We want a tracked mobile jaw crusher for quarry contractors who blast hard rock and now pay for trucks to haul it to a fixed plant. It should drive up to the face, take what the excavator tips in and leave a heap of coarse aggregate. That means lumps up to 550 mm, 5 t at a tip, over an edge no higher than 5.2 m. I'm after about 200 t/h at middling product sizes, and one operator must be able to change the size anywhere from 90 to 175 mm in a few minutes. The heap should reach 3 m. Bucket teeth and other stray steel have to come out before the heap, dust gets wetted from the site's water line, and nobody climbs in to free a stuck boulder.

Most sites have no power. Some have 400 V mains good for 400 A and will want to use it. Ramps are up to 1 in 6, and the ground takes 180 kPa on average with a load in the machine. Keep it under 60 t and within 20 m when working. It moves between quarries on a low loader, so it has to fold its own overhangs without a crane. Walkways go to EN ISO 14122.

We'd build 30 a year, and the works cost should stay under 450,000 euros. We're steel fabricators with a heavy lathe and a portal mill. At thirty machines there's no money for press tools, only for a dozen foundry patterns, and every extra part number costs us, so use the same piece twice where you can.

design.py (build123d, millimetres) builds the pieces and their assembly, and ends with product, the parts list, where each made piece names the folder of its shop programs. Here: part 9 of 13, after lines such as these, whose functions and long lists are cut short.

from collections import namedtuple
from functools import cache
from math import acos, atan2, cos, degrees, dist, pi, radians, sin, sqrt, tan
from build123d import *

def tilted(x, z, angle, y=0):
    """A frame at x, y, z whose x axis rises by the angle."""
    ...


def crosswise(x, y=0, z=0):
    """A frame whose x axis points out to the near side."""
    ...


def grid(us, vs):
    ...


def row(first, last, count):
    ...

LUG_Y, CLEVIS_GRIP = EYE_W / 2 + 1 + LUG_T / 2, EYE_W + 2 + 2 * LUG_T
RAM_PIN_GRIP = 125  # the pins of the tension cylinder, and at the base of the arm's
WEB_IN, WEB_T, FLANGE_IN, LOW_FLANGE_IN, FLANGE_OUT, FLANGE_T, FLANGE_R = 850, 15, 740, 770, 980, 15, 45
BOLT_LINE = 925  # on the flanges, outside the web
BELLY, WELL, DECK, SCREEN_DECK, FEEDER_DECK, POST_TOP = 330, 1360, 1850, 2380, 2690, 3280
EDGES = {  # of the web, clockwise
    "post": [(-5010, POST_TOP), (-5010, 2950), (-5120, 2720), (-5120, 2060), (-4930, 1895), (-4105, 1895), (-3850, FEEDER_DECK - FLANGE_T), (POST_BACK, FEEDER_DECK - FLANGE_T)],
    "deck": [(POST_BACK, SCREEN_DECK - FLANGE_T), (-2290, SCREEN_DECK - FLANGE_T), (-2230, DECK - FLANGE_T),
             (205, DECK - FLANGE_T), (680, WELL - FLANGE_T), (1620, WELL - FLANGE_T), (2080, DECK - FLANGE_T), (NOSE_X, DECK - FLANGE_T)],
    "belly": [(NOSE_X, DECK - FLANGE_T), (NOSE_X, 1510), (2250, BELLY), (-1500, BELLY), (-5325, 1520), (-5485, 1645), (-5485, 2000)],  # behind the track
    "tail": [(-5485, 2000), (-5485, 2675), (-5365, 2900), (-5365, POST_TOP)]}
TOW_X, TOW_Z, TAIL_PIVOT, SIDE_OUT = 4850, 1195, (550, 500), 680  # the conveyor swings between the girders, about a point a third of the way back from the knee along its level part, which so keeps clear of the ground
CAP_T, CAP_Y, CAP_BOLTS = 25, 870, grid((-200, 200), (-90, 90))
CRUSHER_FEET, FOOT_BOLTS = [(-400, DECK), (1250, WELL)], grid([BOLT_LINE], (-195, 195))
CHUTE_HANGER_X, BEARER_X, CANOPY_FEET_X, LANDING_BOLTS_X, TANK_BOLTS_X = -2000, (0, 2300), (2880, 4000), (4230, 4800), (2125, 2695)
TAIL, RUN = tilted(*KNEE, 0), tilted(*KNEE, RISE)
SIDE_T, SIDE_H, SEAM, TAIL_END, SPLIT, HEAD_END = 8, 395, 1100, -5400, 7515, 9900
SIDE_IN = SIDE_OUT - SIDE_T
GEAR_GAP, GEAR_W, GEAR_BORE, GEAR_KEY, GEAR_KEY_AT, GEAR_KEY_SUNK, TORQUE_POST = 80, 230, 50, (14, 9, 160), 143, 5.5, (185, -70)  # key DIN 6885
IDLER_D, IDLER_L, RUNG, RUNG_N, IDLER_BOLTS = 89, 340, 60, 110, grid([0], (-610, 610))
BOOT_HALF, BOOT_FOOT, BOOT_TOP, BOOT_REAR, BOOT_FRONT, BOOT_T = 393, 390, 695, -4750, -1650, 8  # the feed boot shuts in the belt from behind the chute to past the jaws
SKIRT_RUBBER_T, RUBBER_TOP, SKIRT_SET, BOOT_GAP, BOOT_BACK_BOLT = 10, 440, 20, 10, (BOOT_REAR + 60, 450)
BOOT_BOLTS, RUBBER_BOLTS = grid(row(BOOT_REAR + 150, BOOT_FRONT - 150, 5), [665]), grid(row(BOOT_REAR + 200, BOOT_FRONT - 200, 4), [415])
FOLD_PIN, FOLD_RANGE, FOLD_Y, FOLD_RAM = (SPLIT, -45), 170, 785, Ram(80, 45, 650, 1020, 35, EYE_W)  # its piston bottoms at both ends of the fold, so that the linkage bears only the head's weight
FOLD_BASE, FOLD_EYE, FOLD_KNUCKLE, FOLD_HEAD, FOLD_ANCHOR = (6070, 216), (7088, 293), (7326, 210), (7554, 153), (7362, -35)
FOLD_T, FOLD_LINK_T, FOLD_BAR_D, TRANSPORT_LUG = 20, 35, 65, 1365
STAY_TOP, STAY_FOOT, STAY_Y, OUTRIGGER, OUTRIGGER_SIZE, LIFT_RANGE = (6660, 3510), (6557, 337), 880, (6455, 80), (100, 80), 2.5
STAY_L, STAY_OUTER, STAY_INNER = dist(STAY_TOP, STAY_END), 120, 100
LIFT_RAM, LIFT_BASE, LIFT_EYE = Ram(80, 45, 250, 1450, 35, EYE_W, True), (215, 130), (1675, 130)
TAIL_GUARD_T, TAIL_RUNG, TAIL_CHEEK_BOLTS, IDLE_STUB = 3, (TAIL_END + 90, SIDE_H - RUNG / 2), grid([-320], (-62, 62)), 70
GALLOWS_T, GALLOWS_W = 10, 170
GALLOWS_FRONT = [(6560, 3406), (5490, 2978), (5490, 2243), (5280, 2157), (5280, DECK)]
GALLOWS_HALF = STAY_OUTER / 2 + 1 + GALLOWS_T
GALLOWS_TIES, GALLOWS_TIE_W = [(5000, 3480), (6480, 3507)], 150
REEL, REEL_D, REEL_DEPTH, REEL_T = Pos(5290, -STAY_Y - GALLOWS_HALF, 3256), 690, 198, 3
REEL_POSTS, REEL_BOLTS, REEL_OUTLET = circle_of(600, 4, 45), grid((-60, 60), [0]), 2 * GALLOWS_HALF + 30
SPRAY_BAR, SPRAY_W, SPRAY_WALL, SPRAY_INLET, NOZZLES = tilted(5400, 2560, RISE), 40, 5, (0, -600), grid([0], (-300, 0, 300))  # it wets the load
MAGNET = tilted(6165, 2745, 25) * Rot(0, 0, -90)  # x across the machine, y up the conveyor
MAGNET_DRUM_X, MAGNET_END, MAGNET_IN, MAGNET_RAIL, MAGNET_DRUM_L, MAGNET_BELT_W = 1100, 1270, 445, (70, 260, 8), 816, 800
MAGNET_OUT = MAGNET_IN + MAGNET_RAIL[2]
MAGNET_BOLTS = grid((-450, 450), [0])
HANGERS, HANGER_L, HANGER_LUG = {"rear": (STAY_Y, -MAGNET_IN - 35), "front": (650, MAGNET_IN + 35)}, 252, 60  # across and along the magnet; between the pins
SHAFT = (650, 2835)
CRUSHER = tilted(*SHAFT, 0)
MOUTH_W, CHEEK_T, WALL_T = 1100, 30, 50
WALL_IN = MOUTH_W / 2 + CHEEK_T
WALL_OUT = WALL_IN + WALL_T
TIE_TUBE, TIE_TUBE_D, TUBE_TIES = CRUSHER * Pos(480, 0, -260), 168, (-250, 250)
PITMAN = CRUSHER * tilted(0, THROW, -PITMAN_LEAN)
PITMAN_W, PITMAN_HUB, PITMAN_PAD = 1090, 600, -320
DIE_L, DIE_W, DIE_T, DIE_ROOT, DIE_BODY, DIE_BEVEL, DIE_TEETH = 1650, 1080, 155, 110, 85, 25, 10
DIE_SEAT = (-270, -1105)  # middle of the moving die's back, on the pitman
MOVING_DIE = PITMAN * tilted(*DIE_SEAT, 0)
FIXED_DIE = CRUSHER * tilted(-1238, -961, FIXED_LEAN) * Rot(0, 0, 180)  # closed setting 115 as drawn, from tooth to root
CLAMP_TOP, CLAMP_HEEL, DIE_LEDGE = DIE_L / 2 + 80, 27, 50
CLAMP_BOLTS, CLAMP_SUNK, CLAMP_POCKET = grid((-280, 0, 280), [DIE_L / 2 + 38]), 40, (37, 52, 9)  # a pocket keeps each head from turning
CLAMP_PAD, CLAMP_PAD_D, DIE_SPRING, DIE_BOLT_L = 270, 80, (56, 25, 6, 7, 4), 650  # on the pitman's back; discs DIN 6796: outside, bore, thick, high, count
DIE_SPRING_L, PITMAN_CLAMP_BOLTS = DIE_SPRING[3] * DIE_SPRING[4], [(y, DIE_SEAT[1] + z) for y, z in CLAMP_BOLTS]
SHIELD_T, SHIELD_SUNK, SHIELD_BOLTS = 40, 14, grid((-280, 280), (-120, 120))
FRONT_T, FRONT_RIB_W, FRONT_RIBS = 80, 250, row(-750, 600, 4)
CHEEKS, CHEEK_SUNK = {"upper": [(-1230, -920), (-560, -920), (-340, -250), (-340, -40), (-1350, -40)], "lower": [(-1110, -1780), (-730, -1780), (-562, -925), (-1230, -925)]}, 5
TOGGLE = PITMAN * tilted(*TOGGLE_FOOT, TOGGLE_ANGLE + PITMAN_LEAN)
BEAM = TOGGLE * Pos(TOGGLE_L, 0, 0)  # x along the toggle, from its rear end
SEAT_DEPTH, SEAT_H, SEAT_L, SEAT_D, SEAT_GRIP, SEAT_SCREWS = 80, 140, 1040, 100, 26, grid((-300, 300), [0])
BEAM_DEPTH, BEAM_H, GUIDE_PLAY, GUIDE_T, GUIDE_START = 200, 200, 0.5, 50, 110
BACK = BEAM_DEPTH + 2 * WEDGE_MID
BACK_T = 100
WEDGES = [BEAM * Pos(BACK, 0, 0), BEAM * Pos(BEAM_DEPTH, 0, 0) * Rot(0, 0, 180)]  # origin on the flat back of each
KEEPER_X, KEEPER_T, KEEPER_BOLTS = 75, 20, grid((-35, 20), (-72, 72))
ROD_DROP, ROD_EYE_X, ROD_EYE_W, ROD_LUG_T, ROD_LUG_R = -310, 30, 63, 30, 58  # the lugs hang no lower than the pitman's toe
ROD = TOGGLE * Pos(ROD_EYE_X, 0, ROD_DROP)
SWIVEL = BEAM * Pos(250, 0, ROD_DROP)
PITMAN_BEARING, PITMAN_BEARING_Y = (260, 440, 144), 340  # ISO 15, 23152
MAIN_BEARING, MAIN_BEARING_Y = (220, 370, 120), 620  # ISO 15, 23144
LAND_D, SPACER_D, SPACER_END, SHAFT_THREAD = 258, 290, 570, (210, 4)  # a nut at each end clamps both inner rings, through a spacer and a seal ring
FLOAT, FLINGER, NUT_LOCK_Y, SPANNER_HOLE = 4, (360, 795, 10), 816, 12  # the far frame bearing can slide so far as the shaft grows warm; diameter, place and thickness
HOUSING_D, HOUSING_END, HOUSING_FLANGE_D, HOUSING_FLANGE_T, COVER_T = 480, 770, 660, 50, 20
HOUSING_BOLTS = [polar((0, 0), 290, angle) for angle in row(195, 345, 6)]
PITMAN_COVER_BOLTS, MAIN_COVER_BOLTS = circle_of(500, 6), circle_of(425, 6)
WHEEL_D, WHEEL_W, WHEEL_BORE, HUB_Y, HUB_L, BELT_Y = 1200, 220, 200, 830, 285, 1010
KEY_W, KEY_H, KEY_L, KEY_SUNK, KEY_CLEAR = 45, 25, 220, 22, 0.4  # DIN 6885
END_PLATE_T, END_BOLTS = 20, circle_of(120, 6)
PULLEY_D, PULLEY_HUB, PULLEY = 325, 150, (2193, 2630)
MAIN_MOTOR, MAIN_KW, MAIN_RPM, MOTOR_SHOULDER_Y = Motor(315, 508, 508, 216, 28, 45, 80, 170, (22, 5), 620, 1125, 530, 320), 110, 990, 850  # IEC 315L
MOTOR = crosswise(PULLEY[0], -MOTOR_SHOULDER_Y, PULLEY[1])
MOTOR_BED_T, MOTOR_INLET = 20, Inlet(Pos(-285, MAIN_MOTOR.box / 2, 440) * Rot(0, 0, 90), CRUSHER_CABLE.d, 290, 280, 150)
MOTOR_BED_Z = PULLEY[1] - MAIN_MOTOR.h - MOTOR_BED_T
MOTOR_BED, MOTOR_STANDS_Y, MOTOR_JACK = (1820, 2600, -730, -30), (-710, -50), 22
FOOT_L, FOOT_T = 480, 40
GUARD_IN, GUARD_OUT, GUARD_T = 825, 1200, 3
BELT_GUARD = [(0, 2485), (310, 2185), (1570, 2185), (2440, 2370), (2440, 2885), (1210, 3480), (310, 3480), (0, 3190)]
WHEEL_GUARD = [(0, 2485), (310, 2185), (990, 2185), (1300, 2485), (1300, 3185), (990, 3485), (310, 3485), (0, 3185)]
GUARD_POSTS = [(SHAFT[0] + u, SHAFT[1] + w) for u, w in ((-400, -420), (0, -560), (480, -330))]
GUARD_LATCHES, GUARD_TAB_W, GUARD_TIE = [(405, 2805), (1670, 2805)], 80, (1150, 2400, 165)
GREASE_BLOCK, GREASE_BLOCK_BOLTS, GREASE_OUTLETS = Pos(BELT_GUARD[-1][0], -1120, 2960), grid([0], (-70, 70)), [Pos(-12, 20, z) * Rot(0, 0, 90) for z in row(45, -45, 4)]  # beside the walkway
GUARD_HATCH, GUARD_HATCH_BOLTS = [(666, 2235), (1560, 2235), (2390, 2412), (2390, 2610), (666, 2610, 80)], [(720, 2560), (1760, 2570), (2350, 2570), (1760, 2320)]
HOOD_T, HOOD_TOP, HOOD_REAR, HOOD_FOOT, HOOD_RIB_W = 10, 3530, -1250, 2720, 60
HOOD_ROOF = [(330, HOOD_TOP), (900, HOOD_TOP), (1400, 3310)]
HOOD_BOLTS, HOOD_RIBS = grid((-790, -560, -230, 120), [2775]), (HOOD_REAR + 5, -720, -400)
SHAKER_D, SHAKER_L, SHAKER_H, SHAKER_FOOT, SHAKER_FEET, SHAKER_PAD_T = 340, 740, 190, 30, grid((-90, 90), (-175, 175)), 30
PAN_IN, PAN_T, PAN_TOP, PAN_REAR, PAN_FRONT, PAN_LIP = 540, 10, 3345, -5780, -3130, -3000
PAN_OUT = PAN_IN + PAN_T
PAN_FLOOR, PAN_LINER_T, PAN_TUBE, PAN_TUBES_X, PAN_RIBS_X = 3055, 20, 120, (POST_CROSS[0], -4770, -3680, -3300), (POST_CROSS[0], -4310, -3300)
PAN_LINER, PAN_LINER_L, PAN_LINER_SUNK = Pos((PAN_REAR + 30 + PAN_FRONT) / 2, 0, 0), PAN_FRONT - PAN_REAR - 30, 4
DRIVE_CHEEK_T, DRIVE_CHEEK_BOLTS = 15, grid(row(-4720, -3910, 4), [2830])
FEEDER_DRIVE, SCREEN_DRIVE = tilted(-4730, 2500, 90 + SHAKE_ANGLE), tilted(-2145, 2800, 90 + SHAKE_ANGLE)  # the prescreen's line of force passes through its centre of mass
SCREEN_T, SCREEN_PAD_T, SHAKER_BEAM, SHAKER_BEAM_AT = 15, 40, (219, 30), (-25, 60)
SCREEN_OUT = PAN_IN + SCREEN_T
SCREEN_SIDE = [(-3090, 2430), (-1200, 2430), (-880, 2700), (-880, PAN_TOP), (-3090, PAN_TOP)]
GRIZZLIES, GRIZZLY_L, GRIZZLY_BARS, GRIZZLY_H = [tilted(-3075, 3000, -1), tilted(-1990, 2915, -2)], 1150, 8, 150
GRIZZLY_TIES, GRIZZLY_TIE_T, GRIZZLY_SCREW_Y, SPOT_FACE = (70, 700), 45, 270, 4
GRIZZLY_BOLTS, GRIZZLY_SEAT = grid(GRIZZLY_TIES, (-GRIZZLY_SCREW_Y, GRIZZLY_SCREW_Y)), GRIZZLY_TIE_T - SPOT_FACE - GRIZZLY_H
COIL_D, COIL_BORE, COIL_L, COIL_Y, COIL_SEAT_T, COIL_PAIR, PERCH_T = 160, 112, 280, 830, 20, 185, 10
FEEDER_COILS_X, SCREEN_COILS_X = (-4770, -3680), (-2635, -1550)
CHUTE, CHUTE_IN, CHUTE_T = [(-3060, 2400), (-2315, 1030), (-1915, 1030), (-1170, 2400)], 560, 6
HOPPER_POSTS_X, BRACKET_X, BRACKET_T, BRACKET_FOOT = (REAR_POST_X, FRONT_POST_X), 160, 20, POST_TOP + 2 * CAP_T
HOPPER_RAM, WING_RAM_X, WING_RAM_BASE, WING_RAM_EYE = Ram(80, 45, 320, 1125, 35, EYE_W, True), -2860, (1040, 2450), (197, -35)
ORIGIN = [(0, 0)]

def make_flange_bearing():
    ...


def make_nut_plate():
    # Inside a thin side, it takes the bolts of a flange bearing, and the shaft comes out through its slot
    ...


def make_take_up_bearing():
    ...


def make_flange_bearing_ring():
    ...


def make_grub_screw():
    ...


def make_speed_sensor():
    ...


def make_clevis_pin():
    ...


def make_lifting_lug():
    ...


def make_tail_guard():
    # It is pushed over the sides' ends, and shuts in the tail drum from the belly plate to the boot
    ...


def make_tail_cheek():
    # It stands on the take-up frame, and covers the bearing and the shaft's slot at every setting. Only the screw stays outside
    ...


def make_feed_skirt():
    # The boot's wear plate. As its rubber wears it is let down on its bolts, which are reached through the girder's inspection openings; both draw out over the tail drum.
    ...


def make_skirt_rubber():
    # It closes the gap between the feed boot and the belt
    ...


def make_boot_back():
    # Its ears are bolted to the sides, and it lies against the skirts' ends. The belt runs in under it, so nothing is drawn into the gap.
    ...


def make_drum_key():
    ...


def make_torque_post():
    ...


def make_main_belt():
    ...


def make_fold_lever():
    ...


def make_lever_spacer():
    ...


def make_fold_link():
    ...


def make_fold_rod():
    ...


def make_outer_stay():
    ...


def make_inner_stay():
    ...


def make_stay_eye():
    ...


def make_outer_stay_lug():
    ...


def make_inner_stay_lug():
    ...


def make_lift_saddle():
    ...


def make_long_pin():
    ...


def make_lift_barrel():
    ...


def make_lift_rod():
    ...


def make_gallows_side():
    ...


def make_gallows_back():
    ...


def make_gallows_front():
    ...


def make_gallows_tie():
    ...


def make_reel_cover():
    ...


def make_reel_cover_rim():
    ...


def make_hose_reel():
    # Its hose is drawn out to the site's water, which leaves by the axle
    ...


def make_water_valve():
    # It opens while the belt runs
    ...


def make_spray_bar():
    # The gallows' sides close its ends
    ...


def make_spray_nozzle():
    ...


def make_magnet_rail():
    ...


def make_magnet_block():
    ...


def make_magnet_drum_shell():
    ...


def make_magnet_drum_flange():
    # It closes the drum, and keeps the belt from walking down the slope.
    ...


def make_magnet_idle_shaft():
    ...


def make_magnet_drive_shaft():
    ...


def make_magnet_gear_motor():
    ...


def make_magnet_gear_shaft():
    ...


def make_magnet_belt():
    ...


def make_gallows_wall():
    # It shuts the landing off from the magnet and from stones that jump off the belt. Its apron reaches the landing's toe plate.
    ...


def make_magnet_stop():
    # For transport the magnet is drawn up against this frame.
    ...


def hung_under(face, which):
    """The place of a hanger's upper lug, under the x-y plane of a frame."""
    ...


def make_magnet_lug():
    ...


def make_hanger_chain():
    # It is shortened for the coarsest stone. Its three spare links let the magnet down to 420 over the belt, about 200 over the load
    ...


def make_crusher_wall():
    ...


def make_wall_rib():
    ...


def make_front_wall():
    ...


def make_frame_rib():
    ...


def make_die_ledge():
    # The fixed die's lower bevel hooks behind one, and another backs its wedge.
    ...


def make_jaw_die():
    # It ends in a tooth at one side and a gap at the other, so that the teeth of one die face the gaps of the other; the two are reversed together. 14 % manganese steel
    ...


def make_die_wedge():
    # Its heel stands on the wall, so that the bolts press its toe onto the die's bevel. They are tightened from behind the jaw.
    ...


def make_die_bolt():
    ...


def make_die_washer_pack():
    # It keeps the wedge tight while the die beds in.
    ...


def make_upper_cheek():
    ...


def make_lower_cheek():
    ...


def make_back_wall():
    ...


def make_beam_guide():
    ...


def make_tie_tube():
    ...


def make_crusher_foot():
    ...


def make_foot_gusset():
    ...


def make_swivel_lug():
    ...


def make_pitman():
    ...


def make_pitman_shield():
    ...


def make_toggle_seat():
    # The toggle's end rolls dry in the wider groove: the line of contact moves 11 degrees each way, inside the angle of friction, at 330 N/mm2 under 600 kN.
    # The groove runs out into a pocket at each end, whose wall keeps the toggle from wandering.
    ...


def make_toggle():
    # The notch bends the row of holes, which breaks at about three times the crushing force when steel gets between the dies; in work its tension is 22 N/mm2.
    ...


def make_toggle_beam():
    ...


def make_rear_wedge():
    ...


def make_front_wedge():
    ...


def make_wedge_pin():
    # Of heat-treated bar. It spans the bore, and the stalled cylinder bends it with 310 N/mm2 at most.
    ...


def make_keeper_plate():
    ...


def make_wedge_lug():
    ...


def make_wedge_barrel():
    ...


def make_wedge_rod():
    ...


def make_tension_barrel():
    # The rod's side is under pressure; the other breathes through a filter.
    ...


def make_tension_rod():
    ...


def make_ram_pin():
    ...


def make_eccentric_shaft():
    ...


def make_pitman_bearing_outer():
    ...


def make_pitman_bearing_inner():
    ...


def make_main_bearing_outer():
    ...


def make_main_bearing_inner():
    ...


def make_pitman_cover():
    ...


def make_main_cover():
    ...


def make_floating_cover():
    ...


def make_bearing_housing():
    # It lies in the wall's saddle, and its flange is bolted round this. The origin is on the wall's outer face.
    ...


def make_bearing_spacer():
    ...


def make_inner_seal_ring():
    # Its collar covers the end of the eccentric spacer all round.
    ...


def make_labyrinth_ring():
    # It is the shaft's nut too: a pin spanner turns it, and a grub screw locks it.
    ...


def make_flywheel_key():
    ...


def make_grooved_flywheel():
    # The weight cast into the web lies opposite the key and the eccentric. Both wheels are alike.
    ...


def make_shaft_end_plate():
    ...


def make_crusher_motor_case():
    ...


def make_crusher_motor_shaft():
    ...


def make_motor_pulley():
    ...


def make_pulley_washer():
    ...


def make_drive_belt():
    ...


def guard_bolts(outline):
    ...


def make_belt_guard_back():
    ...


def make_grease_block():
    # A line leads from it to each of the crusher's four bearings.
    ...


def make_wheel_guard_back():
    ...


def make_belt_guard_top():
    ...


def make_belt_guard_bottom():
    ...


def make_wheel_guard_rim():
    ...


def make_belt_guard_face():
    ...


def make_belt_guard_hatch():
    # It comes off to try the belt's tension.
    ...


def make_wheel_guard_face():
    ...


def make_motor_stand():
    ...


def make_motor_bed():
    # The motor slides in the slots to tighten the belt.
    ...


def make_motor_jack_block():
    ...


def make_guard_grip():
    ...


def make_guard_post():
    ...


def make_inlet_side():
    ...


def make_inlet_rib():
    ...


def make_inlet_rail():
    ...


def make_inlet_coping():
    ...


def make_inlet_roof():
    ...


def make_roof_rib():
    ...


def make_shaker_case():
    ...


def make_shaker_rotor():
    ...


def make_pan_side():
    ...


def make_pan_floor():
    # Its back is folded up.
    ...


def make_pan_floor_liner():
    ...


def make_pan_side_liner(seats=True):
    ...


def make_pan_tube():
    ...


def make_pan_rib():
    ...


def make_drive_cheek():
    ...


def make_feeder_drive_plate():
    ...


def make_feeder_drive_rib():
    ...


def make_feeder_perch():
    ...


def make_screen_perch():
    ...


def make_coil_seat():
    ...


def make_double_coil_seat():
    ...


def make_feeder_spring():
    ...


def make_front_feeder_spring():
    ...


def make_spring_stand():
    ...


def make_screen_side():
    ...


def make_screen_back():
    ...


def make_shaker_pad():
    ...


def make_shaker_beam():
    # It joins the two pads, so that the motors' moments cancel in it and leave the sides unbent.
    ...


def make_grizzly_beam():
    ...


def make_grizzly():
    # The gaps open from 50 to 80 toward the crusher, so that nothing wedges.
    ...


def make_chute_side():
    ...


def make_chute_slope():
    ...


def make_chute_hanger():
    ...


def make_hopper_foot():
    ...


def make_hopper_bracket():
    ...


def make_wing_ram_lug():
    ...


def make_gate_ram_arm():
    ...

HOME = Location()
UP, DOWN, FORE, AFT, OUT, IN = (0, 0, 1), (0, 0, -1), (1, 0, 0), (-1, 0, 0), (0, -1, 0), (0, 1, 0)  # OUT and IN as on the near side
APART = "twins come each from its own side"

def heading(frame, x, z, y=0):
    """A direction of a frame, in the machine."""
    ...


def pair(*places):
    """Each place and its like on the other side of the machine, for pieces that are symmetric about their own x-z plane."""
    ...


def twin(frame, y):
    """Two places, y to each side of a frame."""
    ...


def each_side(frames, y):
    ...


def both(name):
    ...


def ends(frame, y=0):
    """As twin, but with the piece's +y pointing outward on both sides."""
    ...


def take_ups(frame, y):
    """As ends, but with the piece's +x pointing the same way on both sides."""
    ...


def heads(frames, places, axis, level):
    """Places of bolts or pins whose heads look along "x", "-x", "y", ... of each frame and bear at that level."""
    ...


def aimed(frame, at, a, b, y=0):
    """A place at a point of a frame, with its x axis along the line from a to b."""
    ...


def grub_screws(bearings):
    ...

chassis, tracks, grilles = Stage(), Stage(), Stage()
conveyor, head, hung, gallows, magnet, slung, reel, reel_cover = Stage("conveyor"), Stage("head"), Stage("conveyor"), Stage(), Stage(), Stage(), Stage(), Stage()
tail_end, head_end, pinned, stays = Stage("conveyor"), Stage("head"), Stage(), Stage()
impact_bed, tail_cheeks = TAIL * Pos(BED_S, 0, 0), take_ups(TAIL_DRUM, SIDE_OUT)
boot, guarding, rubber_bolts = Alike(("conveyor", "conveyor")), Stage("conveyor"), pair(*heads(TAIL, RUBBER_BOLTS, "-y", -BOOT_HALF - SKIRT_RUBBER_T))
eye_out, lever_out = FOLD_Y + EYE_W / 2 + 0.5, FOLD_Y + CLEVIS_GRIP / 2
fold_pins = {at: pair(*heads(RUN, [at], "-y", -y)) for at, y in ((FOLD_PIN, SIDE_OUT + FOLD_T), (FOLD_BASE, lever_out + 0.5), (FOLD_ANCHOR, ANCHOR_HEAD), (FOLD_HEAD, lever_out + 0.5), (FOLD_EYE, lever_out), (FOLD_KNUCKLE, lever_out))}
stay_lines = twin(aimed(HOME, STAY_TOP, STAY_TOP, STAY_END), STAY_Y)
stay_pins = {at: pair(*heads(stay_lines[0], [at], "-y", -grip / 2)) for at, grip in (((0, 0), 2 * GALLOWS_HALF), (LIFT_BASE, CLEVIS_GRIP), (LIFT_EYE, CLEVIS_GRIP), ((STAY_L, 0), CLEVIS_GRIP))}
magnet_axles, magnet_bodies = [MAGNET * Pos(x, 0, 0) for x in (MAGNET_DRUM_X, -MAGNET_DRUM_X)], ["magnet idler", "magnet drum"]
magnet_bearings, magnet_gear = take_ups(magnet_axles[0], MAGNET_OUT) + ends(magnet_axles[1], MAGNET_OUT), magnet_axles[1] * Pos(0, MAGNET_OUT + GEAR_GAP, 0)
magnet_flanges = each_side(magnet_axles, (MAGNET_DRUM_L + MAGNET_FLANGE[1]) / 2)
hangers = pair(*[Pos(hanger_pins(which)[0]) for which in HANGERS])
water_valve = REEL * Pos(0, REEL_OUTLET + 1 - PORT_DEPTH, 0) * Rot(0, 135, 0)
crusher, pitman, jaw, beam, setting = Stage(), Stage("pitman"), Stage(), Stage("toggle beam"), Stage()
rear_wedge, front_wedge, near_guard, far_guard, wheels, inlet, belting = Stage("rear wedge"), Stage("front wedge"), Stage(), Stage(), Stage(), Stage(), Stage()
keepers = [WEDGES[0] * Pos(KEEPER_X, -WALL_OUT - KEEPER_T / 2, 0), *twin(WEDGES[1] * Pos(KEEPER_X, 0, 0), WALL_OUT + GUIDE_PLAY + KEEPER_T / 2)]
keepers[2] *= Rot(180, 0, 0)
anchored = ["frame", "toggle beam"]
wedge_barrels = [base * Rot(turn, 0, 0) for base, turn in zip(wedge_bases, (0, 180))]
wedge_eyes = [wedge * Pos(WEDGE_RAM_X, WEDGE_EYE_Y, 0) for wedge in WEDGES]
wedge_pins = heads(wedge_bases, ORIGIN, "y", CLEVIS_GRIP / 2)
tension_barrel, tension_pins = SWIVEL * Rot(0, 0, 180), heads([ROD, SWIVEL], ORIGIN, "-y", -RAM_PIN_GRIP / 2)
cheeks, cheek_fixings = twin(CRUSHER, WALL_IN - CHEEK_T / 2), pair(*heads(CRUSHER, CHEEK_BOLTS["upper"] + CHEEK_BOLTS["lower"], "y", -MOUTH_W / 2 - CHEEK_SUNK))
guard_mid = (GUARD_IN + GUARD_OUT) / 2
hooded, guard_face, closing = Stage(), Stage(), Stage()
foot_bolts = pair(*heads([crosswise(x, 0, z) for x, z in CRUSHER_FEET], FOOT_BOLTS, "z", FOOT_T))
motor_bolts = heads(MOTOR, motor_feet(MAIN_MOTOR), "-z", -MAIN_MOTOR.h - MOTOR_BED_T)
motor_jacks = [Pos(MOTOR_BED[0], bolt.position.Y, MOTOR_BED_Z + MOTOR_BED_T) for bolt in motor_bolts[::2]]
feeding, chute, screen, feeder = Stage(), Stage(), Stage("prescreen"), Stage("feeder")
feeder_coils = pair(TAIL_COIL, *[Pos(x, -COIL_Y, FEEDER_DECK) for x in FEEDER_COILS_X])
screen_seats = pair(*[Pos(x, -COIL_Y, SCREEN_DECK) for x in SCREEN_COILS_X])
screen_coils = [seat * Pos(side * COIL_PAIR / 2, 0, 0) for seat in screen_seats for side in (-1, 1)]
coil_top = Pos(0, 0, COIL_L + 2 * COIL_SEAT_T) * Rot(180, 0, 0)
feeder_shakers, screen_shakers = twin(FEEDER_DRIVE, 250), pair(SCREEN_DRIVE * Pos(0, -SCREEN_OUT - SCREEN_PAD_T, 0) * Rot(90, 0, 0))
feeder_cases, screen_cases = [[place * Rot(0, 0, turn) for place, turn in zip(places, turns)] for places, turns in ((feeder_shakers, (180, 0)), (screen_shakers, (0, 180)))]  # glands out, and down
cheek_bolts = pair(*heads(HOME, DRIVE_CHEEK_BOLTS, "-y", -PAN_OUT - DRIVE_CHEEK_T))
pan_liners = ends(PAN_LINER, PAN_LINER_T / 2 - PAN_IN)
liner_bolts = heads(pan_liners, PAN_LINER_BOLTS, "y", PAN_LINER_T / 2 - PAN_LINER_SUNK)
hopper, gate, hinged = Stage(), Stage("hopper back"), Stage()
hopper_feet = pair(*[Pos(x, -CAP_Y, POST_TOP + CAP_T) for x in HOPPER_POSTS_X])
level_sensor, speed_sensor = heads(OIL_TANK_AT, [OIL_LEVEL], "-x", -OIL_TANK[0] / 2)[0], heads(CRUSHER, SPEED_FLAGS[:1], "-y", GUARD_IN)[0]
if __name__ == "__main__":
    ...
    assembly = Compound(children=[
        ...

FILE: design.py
        *hung.put(make_fold_rod, twin(aimed(RUN, FOLD_EYE, FOLD_BASE, FOLD_EYE), FOLD_Y), None, body=both("fold rod")),  # Fold rod
        *hung.put(make_fold_lever, twin(RUN, FOLD_Y - LUG_Y), "z", body=both("fold lever")),  # Fold lever
        *hung.put(make_lever_spacer, twin(RUN * tilted(*FOLD_HEAD, 0), FOLD_Y), OUT, body=both("fold lever"), weld="Fold lever"),  # Lever spacer
        *hung.put(make_fold_lever, twin(RUN, FOLD_Y + LUG_Y), OUT, body=both("fold lever"), weld="Lever spacer"),  # Fold lever
        *hung.put(make_fold_link, twin(aimed(RUN, FOLD_ANCHOR, FOLD_ANCHOR, FOLD_KNUCKLE), eye_out - 1 - FOLD_LINK_T / 2), heading(RUN, 0, -1), body=both("fold link")),  # Fold link
        *hung.put(make_long_pin, fold_pins[FOLD_BASE], "z"),  # Long pin
        *hung.put(make_long_pin, fold_pins[FOLD_ANCHOR], "z"),  # Long pin
        *hung.nuts(30, fold_pins[FOLD_ANCHOR], 2 * GALLOWS_HALF),  # Nut M30
        *hung.put(make_long_pin, fold_pins[FOLD_HEAD], "z", body="head"),  # Long pin
        *hung.put(make_clevis_pin, fold_pins[FOLD_EYE] + fold_pins[FOLD_KNUCKLE], "z", body=2 * both("fold lever")),  # Clevis pin
        *hung.nuts(30, fold_pins[FOLD_EYE] + fold_pins[FOLD_KNUCKLE], CLEVIS_GRIP, body=2 * both("fold lever"), travel=34, then=UP),  # Nut M30
        *hung.put(make_main_belt, TAIL, {"in_place": "threaded"}),  # Main belt
        *boot.put(make_feed_skirt, ends(TAIL * Pos((BOOT_REAR + BOOT_FRONT) / 2, 0, 0), SIDE_IN)),  # Feed skirt
        *boot.put(make_skirt_rubber, twin(TAIL, BOOT_HALF + SKIRT_RUBBER_T / 2), OUT, travel=400),  # Skirt rubber
        *boot.bolts(10, 20, rubber_bolts),  # Bolt M10x20
        *guarding.put(make_boot_back, TAIL, {"path": [[-110, 0, 0], [0, 0, 110], [-900, 0, 0]]}),  # Boot back
        *guarding.bolts(16, 30, pair(*heads(TAIL, [*BOOT_BOLTS, BOOT_BACK_BOLT], "-y", -SIDE_OUT))),  # Bolt M16x30
        *guarding.put(make_tail_cheek, tail_cheeks, "y", travel=32, then=DOWN),  # Tail cheek
        *guarding.bolts(10, 20, heads(tail_cheeks, TAIL_CHEEK_BOLTS, "y", TAIL_GUARD_T)),  # Bolt M10x20
        *guarding.put(make_tail_guard, TAIL, AFT),  # Tail guard
        *guarding.bolts(12, 25, heads(TAIL * Pos(TAIL_RUNG[0], 0, 0), IDLER_BOLTS, "z", SIDE_H + TAIL_GUARD_T), then=AFT),  # Bolt M12x25
        # Gallows and the telescopic stays that carry the conveyor
        *gallows.put(make_gallows_side, twin(HOME, STAY_Y - GALLOWS_HALF + GALLOWS_T / 2), weld="Deck flange"),  # Gallows side
        *gallows.put(make_gallows_side, twin(HOME, STAY_Y + GALLOWS_HALF - GALLOWS_T / 2), weld="Deck flange"),  # Gallows side
        *gallows.put(make_gallows_tie, [Pos(x, 0, z) for x, z in GALLOWS_TIES], travel=400, weld="Gallows side"),  # Gallows tie
        *gallows.put(make_gallows_wall, HOME, AFT, travel=400, weld="Gallows side, Gallows tie"),  # Gallows wall
        *gallows.put(make_magnet_stop, HOME, FORE, weld="Gallows tie"),  # Magnet stop
        *gallows.put(make_spray_bar, SPRAY_BAR, FORE, travel=400, weld="Gallows side"),  # Spray bar
        *gallows.put(make_gallows_back, twin(HOME, STAY_Y), OUT, weld="Gallows side, Deck flange"),  # Gallows back
        *gallows.put(make_gallows_front, twin(HOME, STAY_Y), OUT, weld="Gallows side, Deck flange"),  # Gallows front
        *gallows.put(make_magnet_lug, pair(hung_under(aimed(HOME, GALLOWS_FRONT[1], *GALLOWS_FRONT[1::-1]) * Pos(0, 0, -GALLOWS_T), "rear")), DOWN, weld="Gallows front"),  # Magnet lug
        *gallows.put(make_magnet_lug, pair(hung_under(Pos(0, 0, GALLOWS_TIES[1][1] - GALLOWS_TIE_W / 2), "front")), DOWN, weld="Gallows tie"),  # Magnet lug
        *gallows.put(make_guard_post, [REEL * Pos(x, 0, z) * Rot(0, 0, 180) for x, z in REEL_POSTS], OUT, weld="Gallows side"),  # Guard post
        *stays.put(make_outer_stay, stay_lines, "x", body=both("stay"), travel=200),  # Outer stay
        *stays.put(make_outer_stay_lug, each_side([line * tilted(*LIFT_BASE, 0) for line in stay_lines], LUG_Y), "z", body=both("stay"), weld="Outer stay"),  # Outer stay lug
        *stays.put(make_long_pin, stay_pins[0, 0], "z"),  # Long pin
        *stays.nuts(30, stay_pins[0, 0], 2 * GALLOWS_HALF),  # Nut M30
        *stays.put(make_inner_stay, stay_lines, "x", body=both("stay slide")),  # Inner stay
        *stays.put(make_stay_eye, [line * Pos(STAY_L, 0, 0) for line in stay_lines], "x", body=both("stay slide"), weld="Inner stay"),  # Stay eye
        *stays.put(make_lift_barrel, [line * tilted(*LIFT_BASE, 0) for line in stay_lines], "z", body=both("stay")),  # Lift barrel
        *stays.put(make_lift_rod, [line * tilted(*LIFT_EYE, 0) for line in stay_lines], None, body=both("stay slide")),  # Lift rod
        *stays.put(make_lift_saddle, [line * Pos(1560, 0, LIFT_BASE[1]) for line in stay_lines], "x", body=both("stay"), travel=200, weld="Outer stay"),  # Lift saddle
        *stays.put(make_inner_stay_lug, each_side([line * tilted(*LIFT_EYE, 0) for line in stay_lines], LUG_Y), APART, body=both("stay slide"), weld="Inner stay"),  # Inner stay lug
        *stays.put(make_clevis_pin, stay_pins[LIFT_BASE] + stay_pins[LIFT_EYE], "z", body=both("stay") + both("stay slide")),  # Clevis pin
        *stays.nuts(30, stay_pins[LIFT_BASE] + stay_pins[LIFT_EYE], CLEVIS_GRIP, body=both("stay") + both("stay slide")),  # Nut M30
        *pinned.put(make_clevis_pin, stay_pins[STAY_L, 0], "z", body="conveyor"),  # Clevis pin
        *pinned.nuts(30, stay_pins[STAY_L, 0], CLEVIS_GRIP, body="conveyor"),  # Nut M30
        # Hose reel
        *reel.put(make_hose_reel, REEL * Rot(0, 0, 180), OUT, travel=300),  # Hose reel
        *reel.bolts(12, 25, heads(REEL, REEL_BOLTS, "-y", -8), 300),  # Bolt M12x25
        *reel.put(make_water_valve, water_valve, "y"),  # Water valve
        *reel.put(make_spray_nozzle, heads(SPRAY_BAR, NOZZLES, "-z", -SPRAY_W / 2), "z"),  # Spray nozzle
        *reel_cover.put(make_reel_cover, REEL * Pos(0, REEL_T / 2 - REEL_DEPTH, 0)),  # Reel cover
        *reel_cover.put(make_reel_cover_rim, [REEL * tilted(0, 0, turn, REEL_T - REEL_DEPTH / 2 - 10) for turn in (0, 180)], "z", weld="Reel cover"),  # Reel cover rim
        *slung.bolts(16, 30, heads(REEL, REEL_POSTS, "-y", -REEL_DEPTH)),  # Bolt M16x30
        # Magnet
        *magnet.put(make_magnet_block, MAGNET),  # Magnet block
        *magnet.put(make_magnet_rail, ends(MAGNET, MAGNET_IN)[0], "y"),  # Magnet rail
        *magnet.put(make_magnet_idle_shaft, magnet_axles[0], "y", body=magnet_bodies[0]),  # Magnet idle shaft
        *magnet.put(make_magnet_drive_shaft, magnet_axles[1], "y", body=magnet_bodies[1]),  # Magnet drive shaft
        *magnet.put(make_magnet_drum_flange, magnet_flanges[::2], "y", body=magnet_bodies, travel=1300, weld="Magnet idle shaft, Magnet drive shaft"),  # Magnet drum flange
        *magnet.put(make_magnet_drum_shell, magnet_axles, "y", body=magnet_bodies, travel=1300, weld="Magnet drum flange"),  # Magnet drum shell
        *magnet.put(make_magnet_drum_flange, magnet_flanges[1::2], "y", body=magnet_bodies, travel=1300, weld="Magnet idle shaft, Magnet drive shaft, Magnet drum shell"),  # Magnet drum flange
        *magnet.put(make_magnet_rail, ends(MAGNET, MAGNET_IN)[1], "y", travel=400),  # Magnet rail
        *magnet.put(make_magnet_lug, pair(*[MAGNET * Pos(across, along, MAGNET_RAIL[1] / 2) * Rot(0, 0, 90 if along > 0 else -90) for across, along in HANGERS.values()]), "z", weld="Magnet rail"),  # Magnet lug

        *magnet.bolts(20, 50, heads(ends(MAGNET, MAGNET_OUT), MAGNET_BOLTS, "y", 0), 100),  # Bolt M20x50
        *magnet.put(make_take_up_bearing, magnet_bearings[:2], "y", travel=330, weld="Magnet rail"),  # Take up bearing
        *magnet.put(make_flange_bearing_ring, magnet_bearings[:2], None, body=magnet_bodies[0]),  # Flange bearing ring
        *magnet.put(make_nut_plate, take_ups(magnet_axles[1] * Rot(0, 0, 180), MAGNET_IN), "x", travel=400, weld="Magnet rail"),  # Nut plate
        *magnet.put(make_flange_bearing, magnet_bearings[2:], "y", travel=330),  # Flange bearing
        *magnet.put(make_flange_bearing_ring, magnet_bearings[2:], None, body=magnet_bodies[1]),  # Flange bearing ring
        *magnet.put(make_grub_screw, grub_screws(magnet_bearings), "z", body=magnet_bodies),  # Grub screw
        *magnet.put(make_drum_key, magnet_gear * Pos(0, GEAR_KEY_AT, GEAR_BORE / 2), "z", body=magnet_bodies[1]),  # Drum key
        *magnet.put(make_torque_post, magnet_gear * tilted(*TORQUE_POST, 0, -GEAR_GAP), "y"),  # Torque post
        *magnet.put(make_magnet_gear_motor, magnet_gear, "y"),  # Magnet gear motor
        *magnet.put(make_magnet_gear_shaft, magnet_gear, None, body=magnet_bodies[1]),  # Magnet gear shaft
        *magnet.bolts(20, 130, heads(magnet_gear, [TORQUE_POST], "-y", -GEAR_GAP - MAGNET_RAIL[2])),  # Bolt M20x130
        *magnet.bolts(16, 30, heads(magnet_gear, ORIGIN, "y", GEAR_W + 8), body=magnet_bodies[1]),  # Bolt M16x30
        *magnet.put(make_magnet_belt, MAGNET, {"in_place": "threaded"}),  # Magnet belt
        *slung.put(make_hanger_chain, hangers, {"in_place": "opened"}, linked="Magnet lug"),  # Hanger chain
        # Crusher frame
        *crusher.put(make_front_wall, FIXED_DIE),  # Front wall
        *crusher.put(make_die_ledge, [FIXED_DIE, FIXED_DIE * Pos(0, 0, CLAMP_TOP + DIE_L / 2 + DIE_LEDGE)], "-x", weld="Front wall"),  # Die ledge
        *crusher.put(make_crusher_wall, twin(CRUSHER, WALL_IN + WALL_T / 2), OUT, weld="Front wall"),  # Crusher wall
        *crusher.put(make_back_wall, BEAM * Pos(BACK, 0, 0), "x", weld="Crusher wall"),  # Back wall
        *crusher.put(make_frame_rib, [FIXED_DIE * Pos(FRONT_T, 0, z) for z in FRONT_RIBS] + [BEAM * Pos(BACK + BACK_T, 0, z) for z in (-100, 100)], "x", weld="Front wall, Back wall, Crusher wall"),  # Frame rib
        *crusher.put(make_beam_guide, [BEAM * Pos(0, 0, side * (BEAM_H / 2 + GUIDE_PLAY + GUIDE_T / 2)) for side in (-1, 1)], "-x", weld="Back wall, Crusher wall"),  # Beam guide
        *crusher.put(make_swivel_lug, twin(SWIVEL, (RAM_PIN_GRIP - ROD_LUG_T) / 2), "-z", weld="Beam guide"),  # Swivel lug
        *crusher.put(make_tie_tube, TIE_TUBE, weld="Crusher wall"),  # Tie tube
        *crusher.put(make_wall_rib, pair(*[crosswise(SHAFT[0] + u, -WALL_OUT, SHAFT[1] - 1500) for u in (-1350, -530, -130)]), OUT, weld="Crusher wall"),  # Wall rib
        *crusher.put(make_crusher_foot, pair(*[crosswise(x, 0, z) for x, z in CRUSHER_FEET]), OUT, weld="Crusher wall"),  # Crusher foot
        *crusher.put(make_foot_gusset, pair(*[crosswise(x, -WALL_OUT, z + FOOT_T) for x, z in CRUSHER_FEET]), OUT, weld="Crusher wall, Crusher foot"),  # Foot gusset
        *crusher.put(make_guard_post, [place for x, z in GUARD_POSTS for place in ends(Pos(x, 0, z), WALL_OUT)], OUT, weld="Crusher wall"),  # Guard post
        *crusher.put(make_jaw_die, FIXED_DIE, {"path": [list(heading(FIXED_DIE, -1.1 * DIE_BODY, 1.1 * DIE_BEVEL)), list(heading(FIXED_DIE, 0, 2000))]}),  # Jaw die
        *crusher.put(make_die_wedge, FIXED_DIE, "-x", travel=150),  # Die wedge
        *crusher.bolts(24, 180, heads(FIXED_DIE, CLAMP_BOLTS, "-x", CLAMP_SUNK - DIE_BODY)),  # Bolt M24x180
        *crusher.put(make_die_washer_pack, heads(FIXED_DIE, CLAMP_BOLTS, "x", FRONT_T), "z", travel=80),  # Die washer pack
        *crusher.nuts(24, heads(FIXED_DIE, CLAMP_BOLTS, "-x", FRONT_T), DIE_SPRING_L),  # Nut M24
        *crusher.put(make_lower_cheek, cheeks),  # Lower cheek
        *crusher.put(make_upper_cheek, cheeks),  # Upper cheek
        *crusher.plough_bolts(20, 100, cheek_fixings),  # Plough bolt M20x100
        *crusher.nuts(20, cheek_fixings, WALL_T + CHEEK_T - CHEEK_SUNK),  # Nut M20
        # Pitman, shaft and bearings
        *pitman.put(make_pitman, PITMAN),  # Pitman
        *pitman.put(make_eccentric_shaft, CRUSHER, OUT, body="eccentric shaft"),  # Eccentric shaft
        *pitman.put(make_pitman_bearing_outer, ends(PITMAN, PITMAN_BEARING_Y), OUT),  # Pitman bearing outer
        *pitman.put(make_pitman_bearing_inner, ends(PITMAN, PITMAN_BEARING_Y), None, body="eccentric shaft", press="Eccentric shaft"),  # Pitman bearing inner
        *pitman.put(make_bearing_spacer, ends(PITMAN, (SPACER_END + PITMAN_BEARING_Y + PITMAN_BEARING[2]) / 2), OUT, body="eccentric shaft"),  # Bearing spacer
        *pitman.put(make_pitman_cover, ends(PITMAN, PITMAN_W / 2), OUT),  # Pitman cover
        *pitman.bolts(16, 55, heads(ends(PITMAN, PITMAN_W / 2), PITMAN_COVER_BOLTS, "y", COVER_T)),  # Bolt M16x55
        *pitman.put(make_inner_seal_ring, ends(CRUSHER, SPACER_END), OUT, body="eccentric shaft"),  # Inner seal ring
        *pitman.put(make_bearing_housing, ends(CRUSHER, WALL_OUT), OUT, body="frame"),  # Bearing housing
        *pitman.put(make_main_bearing_outer, ends(CRUSHER, MAIN_BEARING_Y), OUT, body="frame"),  # Main bearing outer
        *pitman.put(make_main_bearing_inner, ends(CRUSHER, MAIN_BEARING_Y), None, body="eccentric shaft", press="Eccentric shaft"),  # Main bearing inner
        *pitman.put(make_main_cover, ends(CRUSHER, HOUSING_END)[0], OUT, body="frame"),  # Main cover
        *pitman.put(make_floating_cover, ends(CRUSHER, HOUSING_END)[1], OUT, body="frame"),  # Floating cover
        *pitman.bolts(16, 55, heads(ends(CRUSHER, HOUSING_END), MAIN_COVER_BOLTS, "y", COVER_T), body="frame"),  # Bolt M16x55
        *pitman.put(make_labyrinth_ring, ends(CRUSHER), OUT, body="eccentric shaft", travel=400),  # Labyrinth ring
        *pitman.put(make_grub_screw, heads(ends(CRUSHER), [(0, NUT_LOCK_Y)], "z", SHAFT_THREAD[0] / 2 + 10), "z", body="eccentric shaft", travel=100),  # Grub screw
        *pitman.put(make_flywheel_key, twin(CRUSHER * Pos(0, 0, WHEEL_BORE / 2 - KEY_SUNK), HUB_Y + HUB_L / 2), body="eccentric shaft", travel=400),  # Flywheel key
        *pitman.put(make_jaw_die, MOVING_DIE, heading(MOVING_DIE, -DIE_BODY, DIE_BEVEL)),  # Jaw die
        *pitman.put(make_die_wedge, MOVING_DIE, "-x"),  # Die wedge
        *pitman.put(make_die_bolt, heads(MOVING_DIE, CLAMP_BOLTS, "-x", CLAMP_SUNK - DIE_BODY), "z"),  # Die bolt
        *pitman.put(make_die_washer_pack, heads(MOVING_DIE, CLAMP_BOLTS, "x", CLAMP_PAD - DIE_SEAT[0]), "z", travel=80),  # Die washer pack
        *pitman.nuts(24, heads(MOVING_DIE, CLAMP_BOLTS, "-x", CLAMP_PAD - DIE_SEAT[0]), DIE_SPRING_L),  # Nut M24
        *pitman.put(make_pitman_shield, PITMAN * Pos(PITMAN_PAD, 0, 0), "-x"),  # Pitman shield
        *pitman.bolts(16, 55, heads(PITMAN, SHIELD_BOLTS, "-x", PITMAN_PAD + SHIELD_SUNK - SHIELD_T)),  # Bolt M16x55
        *pitman.put(make_toggle_seat, TOGGLE, "x"),  # Toggle seat
        *pitman.bolts(16, 55, heads(TOGGLE, SEAT_SCREWS, "x", SEAT_GRIP - SEAT_DEPTH)),  # Bolt M16x55
        # Toggle, setting wedges and tension cylinder
        *jaw.bolts(30, 100, heads(ends(CRUSHER, WALL_OUT), HOUSING_BOLTS, "y", HOUSING_FLANGE_T)),  # Bolt M30x100
        *jaw.put(make_toggle, TOGGLE, {"path": [list(heading(TOGGLE, *move)) for move in ((60, 0), (0, -150), (75, -120), (0, -700))]}, body="toggle"),  # Toggle
        *beam.put(make_toggle_beam, BEAM),  # Toggle beam
        *beam.put(make_toggle_seat, BEAM * Rot(0, 0, 180), "x"),  # Toggle seat
        *beam.bolts(16, 55, heads(BEAM, SEAT_SCREWS, "-x", SEAT_DEPTH - SEAT_GRIP)),  # Bolt M16x55
        *rear_wedge.put(make_rear_wedge, WEDGES[0]),  # Rear wedge
        *rear_wedge.put(make_wedge_barrel, wedge_barrels[0], OUT, body="frame"),  # Wedge barrel
        *rear_wedge.put(make_wedge_rod, wedge_eyes[0] * Rot(0, 0, 90) * Rot(90, 0, 0), None),  # Wedge rod
        *rear_wedge.put(make_wedge_pin, wedge_eyes[0], "z", press="Rear wedge"),  # Wedge pin
        *front_wedge.put(make_front_wedge, WEDGES[1]),  # Front wedge
        *front_wedge.put(make_wedge_barrel, wedge_barrels[1], OUT, body="toggle beam"),  # Wedge barrel
        *front_wedge.put(make_wedge_rod, wedge_eyes[1] * Rot(0, 0, 90) * Rot(90, 0, 0), None),  # Wedge rod
        *front_wedge.put(make_wedge_pin, wedge_eyes[1], "z", press="Front wedge"),  # Wedge pin
        *setting.put(make_keeper_plate, keepers, OUT, body=[*anchored, "toggle beam"]),  # Keeper plate
        *setting.put(make_wedge_lug, [keeper * Pos(0, -KEEPER_T / 2, side * LUG_Y) for keeper in keepers[:2] for side in (-1, 1)], OUT, body=anchored, weld="Keeper plate"),  # Wedge lug
        *setting.bolts(16, 55, heads(keepers, KEEPER_BOLTS, "-y", -KEEPER_T / 2), body=[*anchored, "toggle beam"]),  # Bolt M16x55
        *setting.put(make_clevis_pin, wedge_pins, "z", body=anchored),  # Clevis pin
        *setting.nuts(30, wedge_pins, CLEVIS_GRIP, body=anchored),  # Nut M30
        *setting.put(make_tension_barrel, tension_barrel, "-z", body="tension barrel", travel=600),  # Tension barrel
        *setting.put(make_tension_rod, ROD * Rot(0, 0, 180), None, body="tension rod"),  # Tension rod
        *setting.put(make_ram_pin, tension_pins, "z", body=["pitman", "frame"], travel=180),  # Ram pin
        *setting.nuts(36, tension_pins, RAM_PIN_GRIP, body=["pitman", "frame"]),  # Nut M36
        # Inlet hood
        *inlet.put(make_inlet_roof, HOME),  # Inlet roof
        *inlet.put(make_inlet_side, twin(HOME, WALL_OUT + HOOD_T / 2), OUT, weld="Inlet roof"),  # Inlet side
        *inlet.put(make_inlet_rib, pair(*[crosswise(x, -WALL_OUT - HOOD_T) for x in HOOD_RIBS]), OUT, weld="Inlet side"),  # Inlet rib
        *inlet.put(make_inlet_rail, pair(*[Pos((HOOD_RIBS[0] + HOOD_RIBS[1]) / 2, -WALL_OUT - HOOD_T - HOOD_RIB_W / 2, z) for z in (2880, 3195)]), OUT, weld="Inlet side, Inlet rib"),  # Inlet rail
        *inlet.put(make_inlet_coping, twin(Pos(0, 0, HOOD_TOP), WALL_OUT + HOOD_T + HOOD_RIB_W / 2), weld="Inlet side, Inlet rib"),  # Inlet coping
        *inlet.put(make_roof_rib, [aimed(HOME, HOOD_ROOF[1], *HOOD_ROOF[1:], y) for y in row(-560, 560, 6)], weld="Inlet roof"),  # Roof rib
        *hooded.bolts(16, 30, pair(*heads(HOME, HOOD_BOLTS, "-y", -WALL_OUT - HOOD_T)), 400),  # Bolt M16x30
        # Flywheels, belt drive and guards
        *near_guard.put(make_belt_guard_back, Pos(0, -GUARD_IN - GUARD_T / 2, 0)),  # Belt guard back
        *near_guard.put(make_belt_guard_bottom, Pos(0, -guard_mid, 0), OUT, weld="Belt guard back"),  # Belt guard bottom
        *near_guard.put(make_belt_guard_top, Pos(0, -guard_mid, 0), OUT, weld="Belt guard back, Belt guard bottom"),  # Belt guard top
        *near_guard.put(make_lifting_lug, Pos(1120, -guard_mid, BELT_GUARD[5][1]), weld="Belt guard top"),  # Lifting lug
        *near_guard.put(make_grease_block, GREASE_BLOCK, AFT),  # Grease block
        *far_guard.put(make_wheel_guard_back, Pos(0, GUARD_IN + GUARD_T / 2, 0)),  # Wheel guard back
        *far_guard.put(make_wheel_guard_rim, Pos(0, guard_mid, 0), OUT, weld="Wheel guard back"),  # Wheel guard rim
        *far_guard.put(make_wheel_guard_rim, tilted(2 * SHAFT[0], 2 * SHAFT[1], 180, guard_mid), OUT, weld="Wheel guard back, Wheel guard rim"),  # Wheel guard rim
        *far_guard.put(make_speed_sensor, speed_sensor, "z"),  # Speed sensor
        *wheels.bolts(16, 30, pair(*heads(HOME, GUARD_POSTS, "-y", -GUARD_IN - GUARD_T))),  # Bolt M16x30
        *wheels.put(make_grooved_flywheel, ends(CRUSHER, HUB_Y), OUT, body="eccentric shaft", press="Eccentric shaft"),  # Grooved flywheel
        *wheels.put(make_shaft_end_plate, ends(CRUSHER, HUB_Y + HUB_L), OUT, body="eccentric shaft"),  # Shaft end plate
        *wheels.bolts(20, 50, heads(ends(CRUSHER, HUB_Y + HUB_L), END_BOLTS, "y", END_PLATE_T), body="eccentric shaft"),  # Bolt M20x50
        *belting.bolts(30, 100, foot_bolts, then=OUT),  # Bolt M30x100
        *belting.nuts(30, foot_bolts, FOOT_T + FLANGE_T, travel=60, then=OUT),  # Nut M30
        *chassis.put(make_motor_stand, [Pos(0, y, 0) for y in MOTOR_STANDS_Y], weld="Cross tube"),  # Motor stand
        *chassis.put(make_motor_bed, Pos(0, 0, MOTOR_BED_Z), weld="Motor stand"),  # Motor bed
        *chassis.put(make_motor_jack_block, motor_jacks, weld="Motor bed"),  # Motor jack block
        *belting.put(make_crusher_motor_case, MOTOR, {"path": [[0, 220, 0], [0, 0, 1500]]}),  # Crusher motor case
        *belting.put(make_crusher_motor_shaft, MOTOR, None, body="crusher motor"),  # Crusher motor shaft
        *belting.screws(24, 100, motor_bolts, travel=102, then=FORE),  # Cap screw M24x100
        *belting.nuts(24, motor_bolts, MOTOR_BED_T + MAIN_MOTOR.foot, travel=40),  # Nut M24
        *belting.bolts(20, 130, heads(motor_jacks, [(0, MOTOR_JACK)], "-x", PULLEY[0] - MAIN_MOTOR.a / 2 - 1.4 * MAIN_MOTOR.hole - MOTOR_BED[0] - 130)),  # Bolt M20x130
        *belting.put(make_motor_pulley, MOTOR * Rot(0, 0, -90), OUT, body="crusher motor"),  # Motor pulley
        *belting.put(make_pulley_washer, MOTOR * Pos(MAIN_MOTOR.e + 2, 0, 0), OUT, body="crusher motor"),  # Pulley washer
        *belting.bolts(20, 50, heads(MOTOR, ORIGIN, "x", MAIN_MOTOR.e + 14), body="crusher motor"),  # Bolt M20x50
        *belting.put(make_drive_belt, aimed(HOME, SHAFT, SHAFT, PULLEY, -BELT_Y), {"in_place": "wound"}),  # Drive belt
        *guard_face.put(make_belt_guard_face, Pos(0, GUARD_T / 2 - GUARD_OUT, 0)),  # Belt guard face
        *guard_face.put(make_belt_guard_hatch, Pos(0, -GUARD_T / 2 - GUARD_OUT, 0), OUT),  # Belt guard hatch
        *guard_face.bolts(6, 12, heads(HOME, GUARD_HATCH_BOLTS, "-y", -GUARD_OUT - GUARD_T)),  # Bolt M6x12
        *guard_face.put(make_guard_grip, [Pos(x, -GUARD_OUT, z) for x, z in GUARD_LATCHES], OUT, snap="Belt guard face"),  # Guard grip
        *closing.put(make_wheel_guard_face, Pos(0, GUARD_OUT - GUARD_T / 2, 0), OUT),  # Wheel guard face
        *closing.bolts(6, 12, heads(HOME, guard_bolts(BELT_GUARD), "-y", -GUARD_OUT) + heads(HOME, guard_bolts(WHEEL_GUARD), "y", GUARD_OUT)),  # Bolt M6x12
        # Fines chute and springs
        *chassis.put(make_spring_stand, [arm_at * Rot(0, 0, 90) for arm_at in twin(tilted(EDGES["post"][2][0] + FLANGE_T + (SCREEN_DECK - DECK) / 2, FEEDER_DECK - 75, 90), (FLANGE_IN + FLANGE_OUT) / 2)], FORE, travel=200, weld="Post flange"),  # Spring stand
        *chassis.put(make_spring_stand, twin(Pos(SCREEN_COILS_X[1], 0, (DECK + SCREEN_DECK) / 2), COIL_Y), weld="Deck flange"),  # Spring stand
        *chassis.put(make_coil_seat, feeder_coils, weld="Cross tube, Spring stand, Post flange"),  # Coil seat
        *chassis.put(make_double_coil_seat, screen_seats, weld="Spring stand, Deck flange"),  # Double coil seat
        *chute.put(make_chute_slope, aimed(HOME, CHUTE[0], *CHUTE[:2])),  # Chute slope
        *chute.put(make_chute_side, twin(HOME, CHUTE_IN + CHUTE_T / 2), OUT, weld="Chute slope"),  # Chute side
        *chute.put(make_chute_slope, aimed(HOME, CHUTE[2], *CHUTE[2:]), FORE, weld="Chute side"),  # Chute slope
        *chute.put(make_chute_hanger, pair(crosswise(CHUTE_HANGER_X, 0, DECK)), OUT, weld="Chute side"),  # Chute hanger
        *feeding.bolts(16, 30, pair(*heads(crosswise(CHUTE_HANGER_X, 0, DECK), grid([BOLT_LINE], (-60, 60)), "z", 15))),  # Bolt M16x30
        *feeding.put(make_feeder_spring, [coil * Pos(0, 0, COIL_SEAT_T) for coil in screen_coils + feeder_coils[:-2]]),  # Feeder spring
        *feeding.put(make_front_feeder_spring, [coil * Pos(0, 0, COIL_SEAT_T) for coil in feeder_coils[-2:]]),  # Front feeder spring
        # Prescreen
        *screen.put(make_screen_side, Pos(0, SCREEN_T / 2 - SCREEN_OUT, 0)),  # Screen side
        *screen.put(make_grizzly_beam, [comb * Pos(x, 0, 0) for comb in GRIZZLIES for x in GRIZZLY_TIES], IN, weld="Screen side"),  # Grizzly beam
        *screen.put(make_screen_back, Pos(SCREEN_SIDE[0][0], 0, 0), IN, weld="Screen side"),  # Screen back
        *screen.put(make_screen_side, Pos(0, SCREEN_OUT - SCREEN_T / 2, 0), OUT, weld="Grizzly beam, Screen back"),  # Screen side
        *screen.put(make_pan_rib, pair(*[crosswise(x, -SCREEN_OUT) for x in (-2900, -1550)]), OUT, weld="Screen side"),  # Pan rib
        *screen.put(make_screen_perch, pair(*[crosswise(x, -SCREEN_OUT, SCREEN_DECK + coil_top.position.Z) for x in SCREEN_COILS_X]), OUT, weld="Screen side"),  # Screen perch
        *screen.put(make_double_coil_seat, [seat * coil_top for seat in screen_seats], DOWN, weld="Screen perch"),  # Double coil seat
        *screen.put(make_shaker_pad, screen_shakers[0], OUT, weld="Screen side"),  # Shaker pad
        *screen.put(make_shaker_beam, SCREEN_DRIVE * tilted(*SHAKER_BEAM_AT, 0), IN, weld="Shaker pad"),  # Shaker beam
        *screen.put(make_shaker_pad, screen_shakers[1], OUT, weld="Screen side, Shaker beam"),  # Shaker pad
        *screen.put(make_grizzly, GRIZZLIES[1], travel=700),  # Grizzly
        *screen.bolts(20, 75, heads(GRIZZLIES[1], GRIZZLY_BOLTS, "z", GRIZZLY_SEAT)),  # Bolt M20x75
        *screen.put(make_grizzly, GRIZZLIES[0], travel=700),  # Grizzly
        *screen.bolts(20, 75, heads(GRIZZLIES[0], GRIZZLY_BOLTS, "z", GRIZZLY_SEAT)),  # Bolt M20x75
        *screen.put(make_shaker_case, screen_cases, OUT),  # Shaker case
        *screen.put(make_shaker_rotor, [case * Pos(0, 0, SHAKER_H) for case in screen_shakers], None, body=both("prescreen shaker")),  # Shaker rotor
        # Pan feeder
        *feeder.put(make_pan_floor, HOME),  # Pan floor
        *feeder.put(make_pan_tube, [Pos(x, 0, PAN_FLOOR - PAN_TUBE / 2) for x in PAN_TUBES_X], DOWN, weld="Pan floor"),  # Pan tube
        *feeder.put(make_pan_floor_liner, Pos(0, 0, PAN_FLOOR + PAN_T), weld="Pan floor"),  # Pan floor liner
        *feeder.put(make_pan_side, twin(HOME, PAN_OUT - PAN_T / 2), OUT, weld="Pan floor, Pan tube"),  # Pan side
        *feeder.put(make_pan_rib, pair(*[crosswise(x, -PAN_OUT) for x in PAN_RIBS_X]), OUT, weld="Pan side"),  # Pan rib
        *feeder.put(make_feeder_perch, pair(*[crosswise(x, -PAN_OUT, FEEDER_DECK + coil_top.position.Z) for x in FEEDER_COILS_X]), OUT, weld="Pan side"),  # Feeder perch
        *feeder.put(make_coil_seat, [coil * coil_top for coil in feeder_coils], DOWN, weld="Feeder perch"),  # Coil seat
        *feeder.put(make_pan_side_liner, pan_liners),  # Pan side liner
        *feeder.plough_bolts(16, 45, liner_bolts),  # Plough bolt M16x45
        *feeder.nuts(16, liner_bolts, PAN_T + PAN_LINER_T - PAN_LINER_SUNK),  # Nut M16
        *feeder.put(make_drive_cheek, twin(HOME, PAN_OUT + DRIVE_CHEEK_T / 2), OUT),  # Drive cheek
        *feeder.bolts(20, 50, cheek_bolts),  # Bolt M20x50
        *feeder.nuts(20, cheek_bolts, PAN_T + DRIVE_CHEEK_T),  # Nut M20
        *feeder.put(make_feeder_drive_rib, FEEDER_DRIVE, "z", weld="Drive cheek"),  # Feeder drive rib
        *feeder.put(make_feeder_drive_plate, FEEDER_DRIVE, "z", weld="Drive cheek, Feeder drive rib"),  # Feeder drive plate
        *feeder.put(make_shaker_case, feeder_cases, "z"),  # Shaker case
        *feeder.put(make_shaker_rotor, [case * Pos(0, 0, SHAKER_H) for case in feeder_shakers], None, body=both("feeder shaker")),  # Shaker rotor
        # Hopper
        *chassis.put(make_wing_ram_lug, pair(*twin(crosswise(WING_RAM_X), LUG_Y)), weld="Deck flange"),  # Wing ram lug
        *chassis.put(make_gate_ram_arm, twin(HOME, LUG_Y), AFT, weld="Cross tube"),  # Gate ram arm
        *hopper.put(make_hopper_foot, hopper_feet),  # Hopper foot
        *hopper.bolts(20, 50, heads(hopper_feet, CAP_BOLTS, "z", CAP_T)),  # Bolt M20x50
        *hopper.put(make_hopper_bracket, pair(*each_side([crosswise(x) for x in HOPPER_POSTS_X], BRACKET_X)), weld="Hopper foot"),  # Hopper bracket
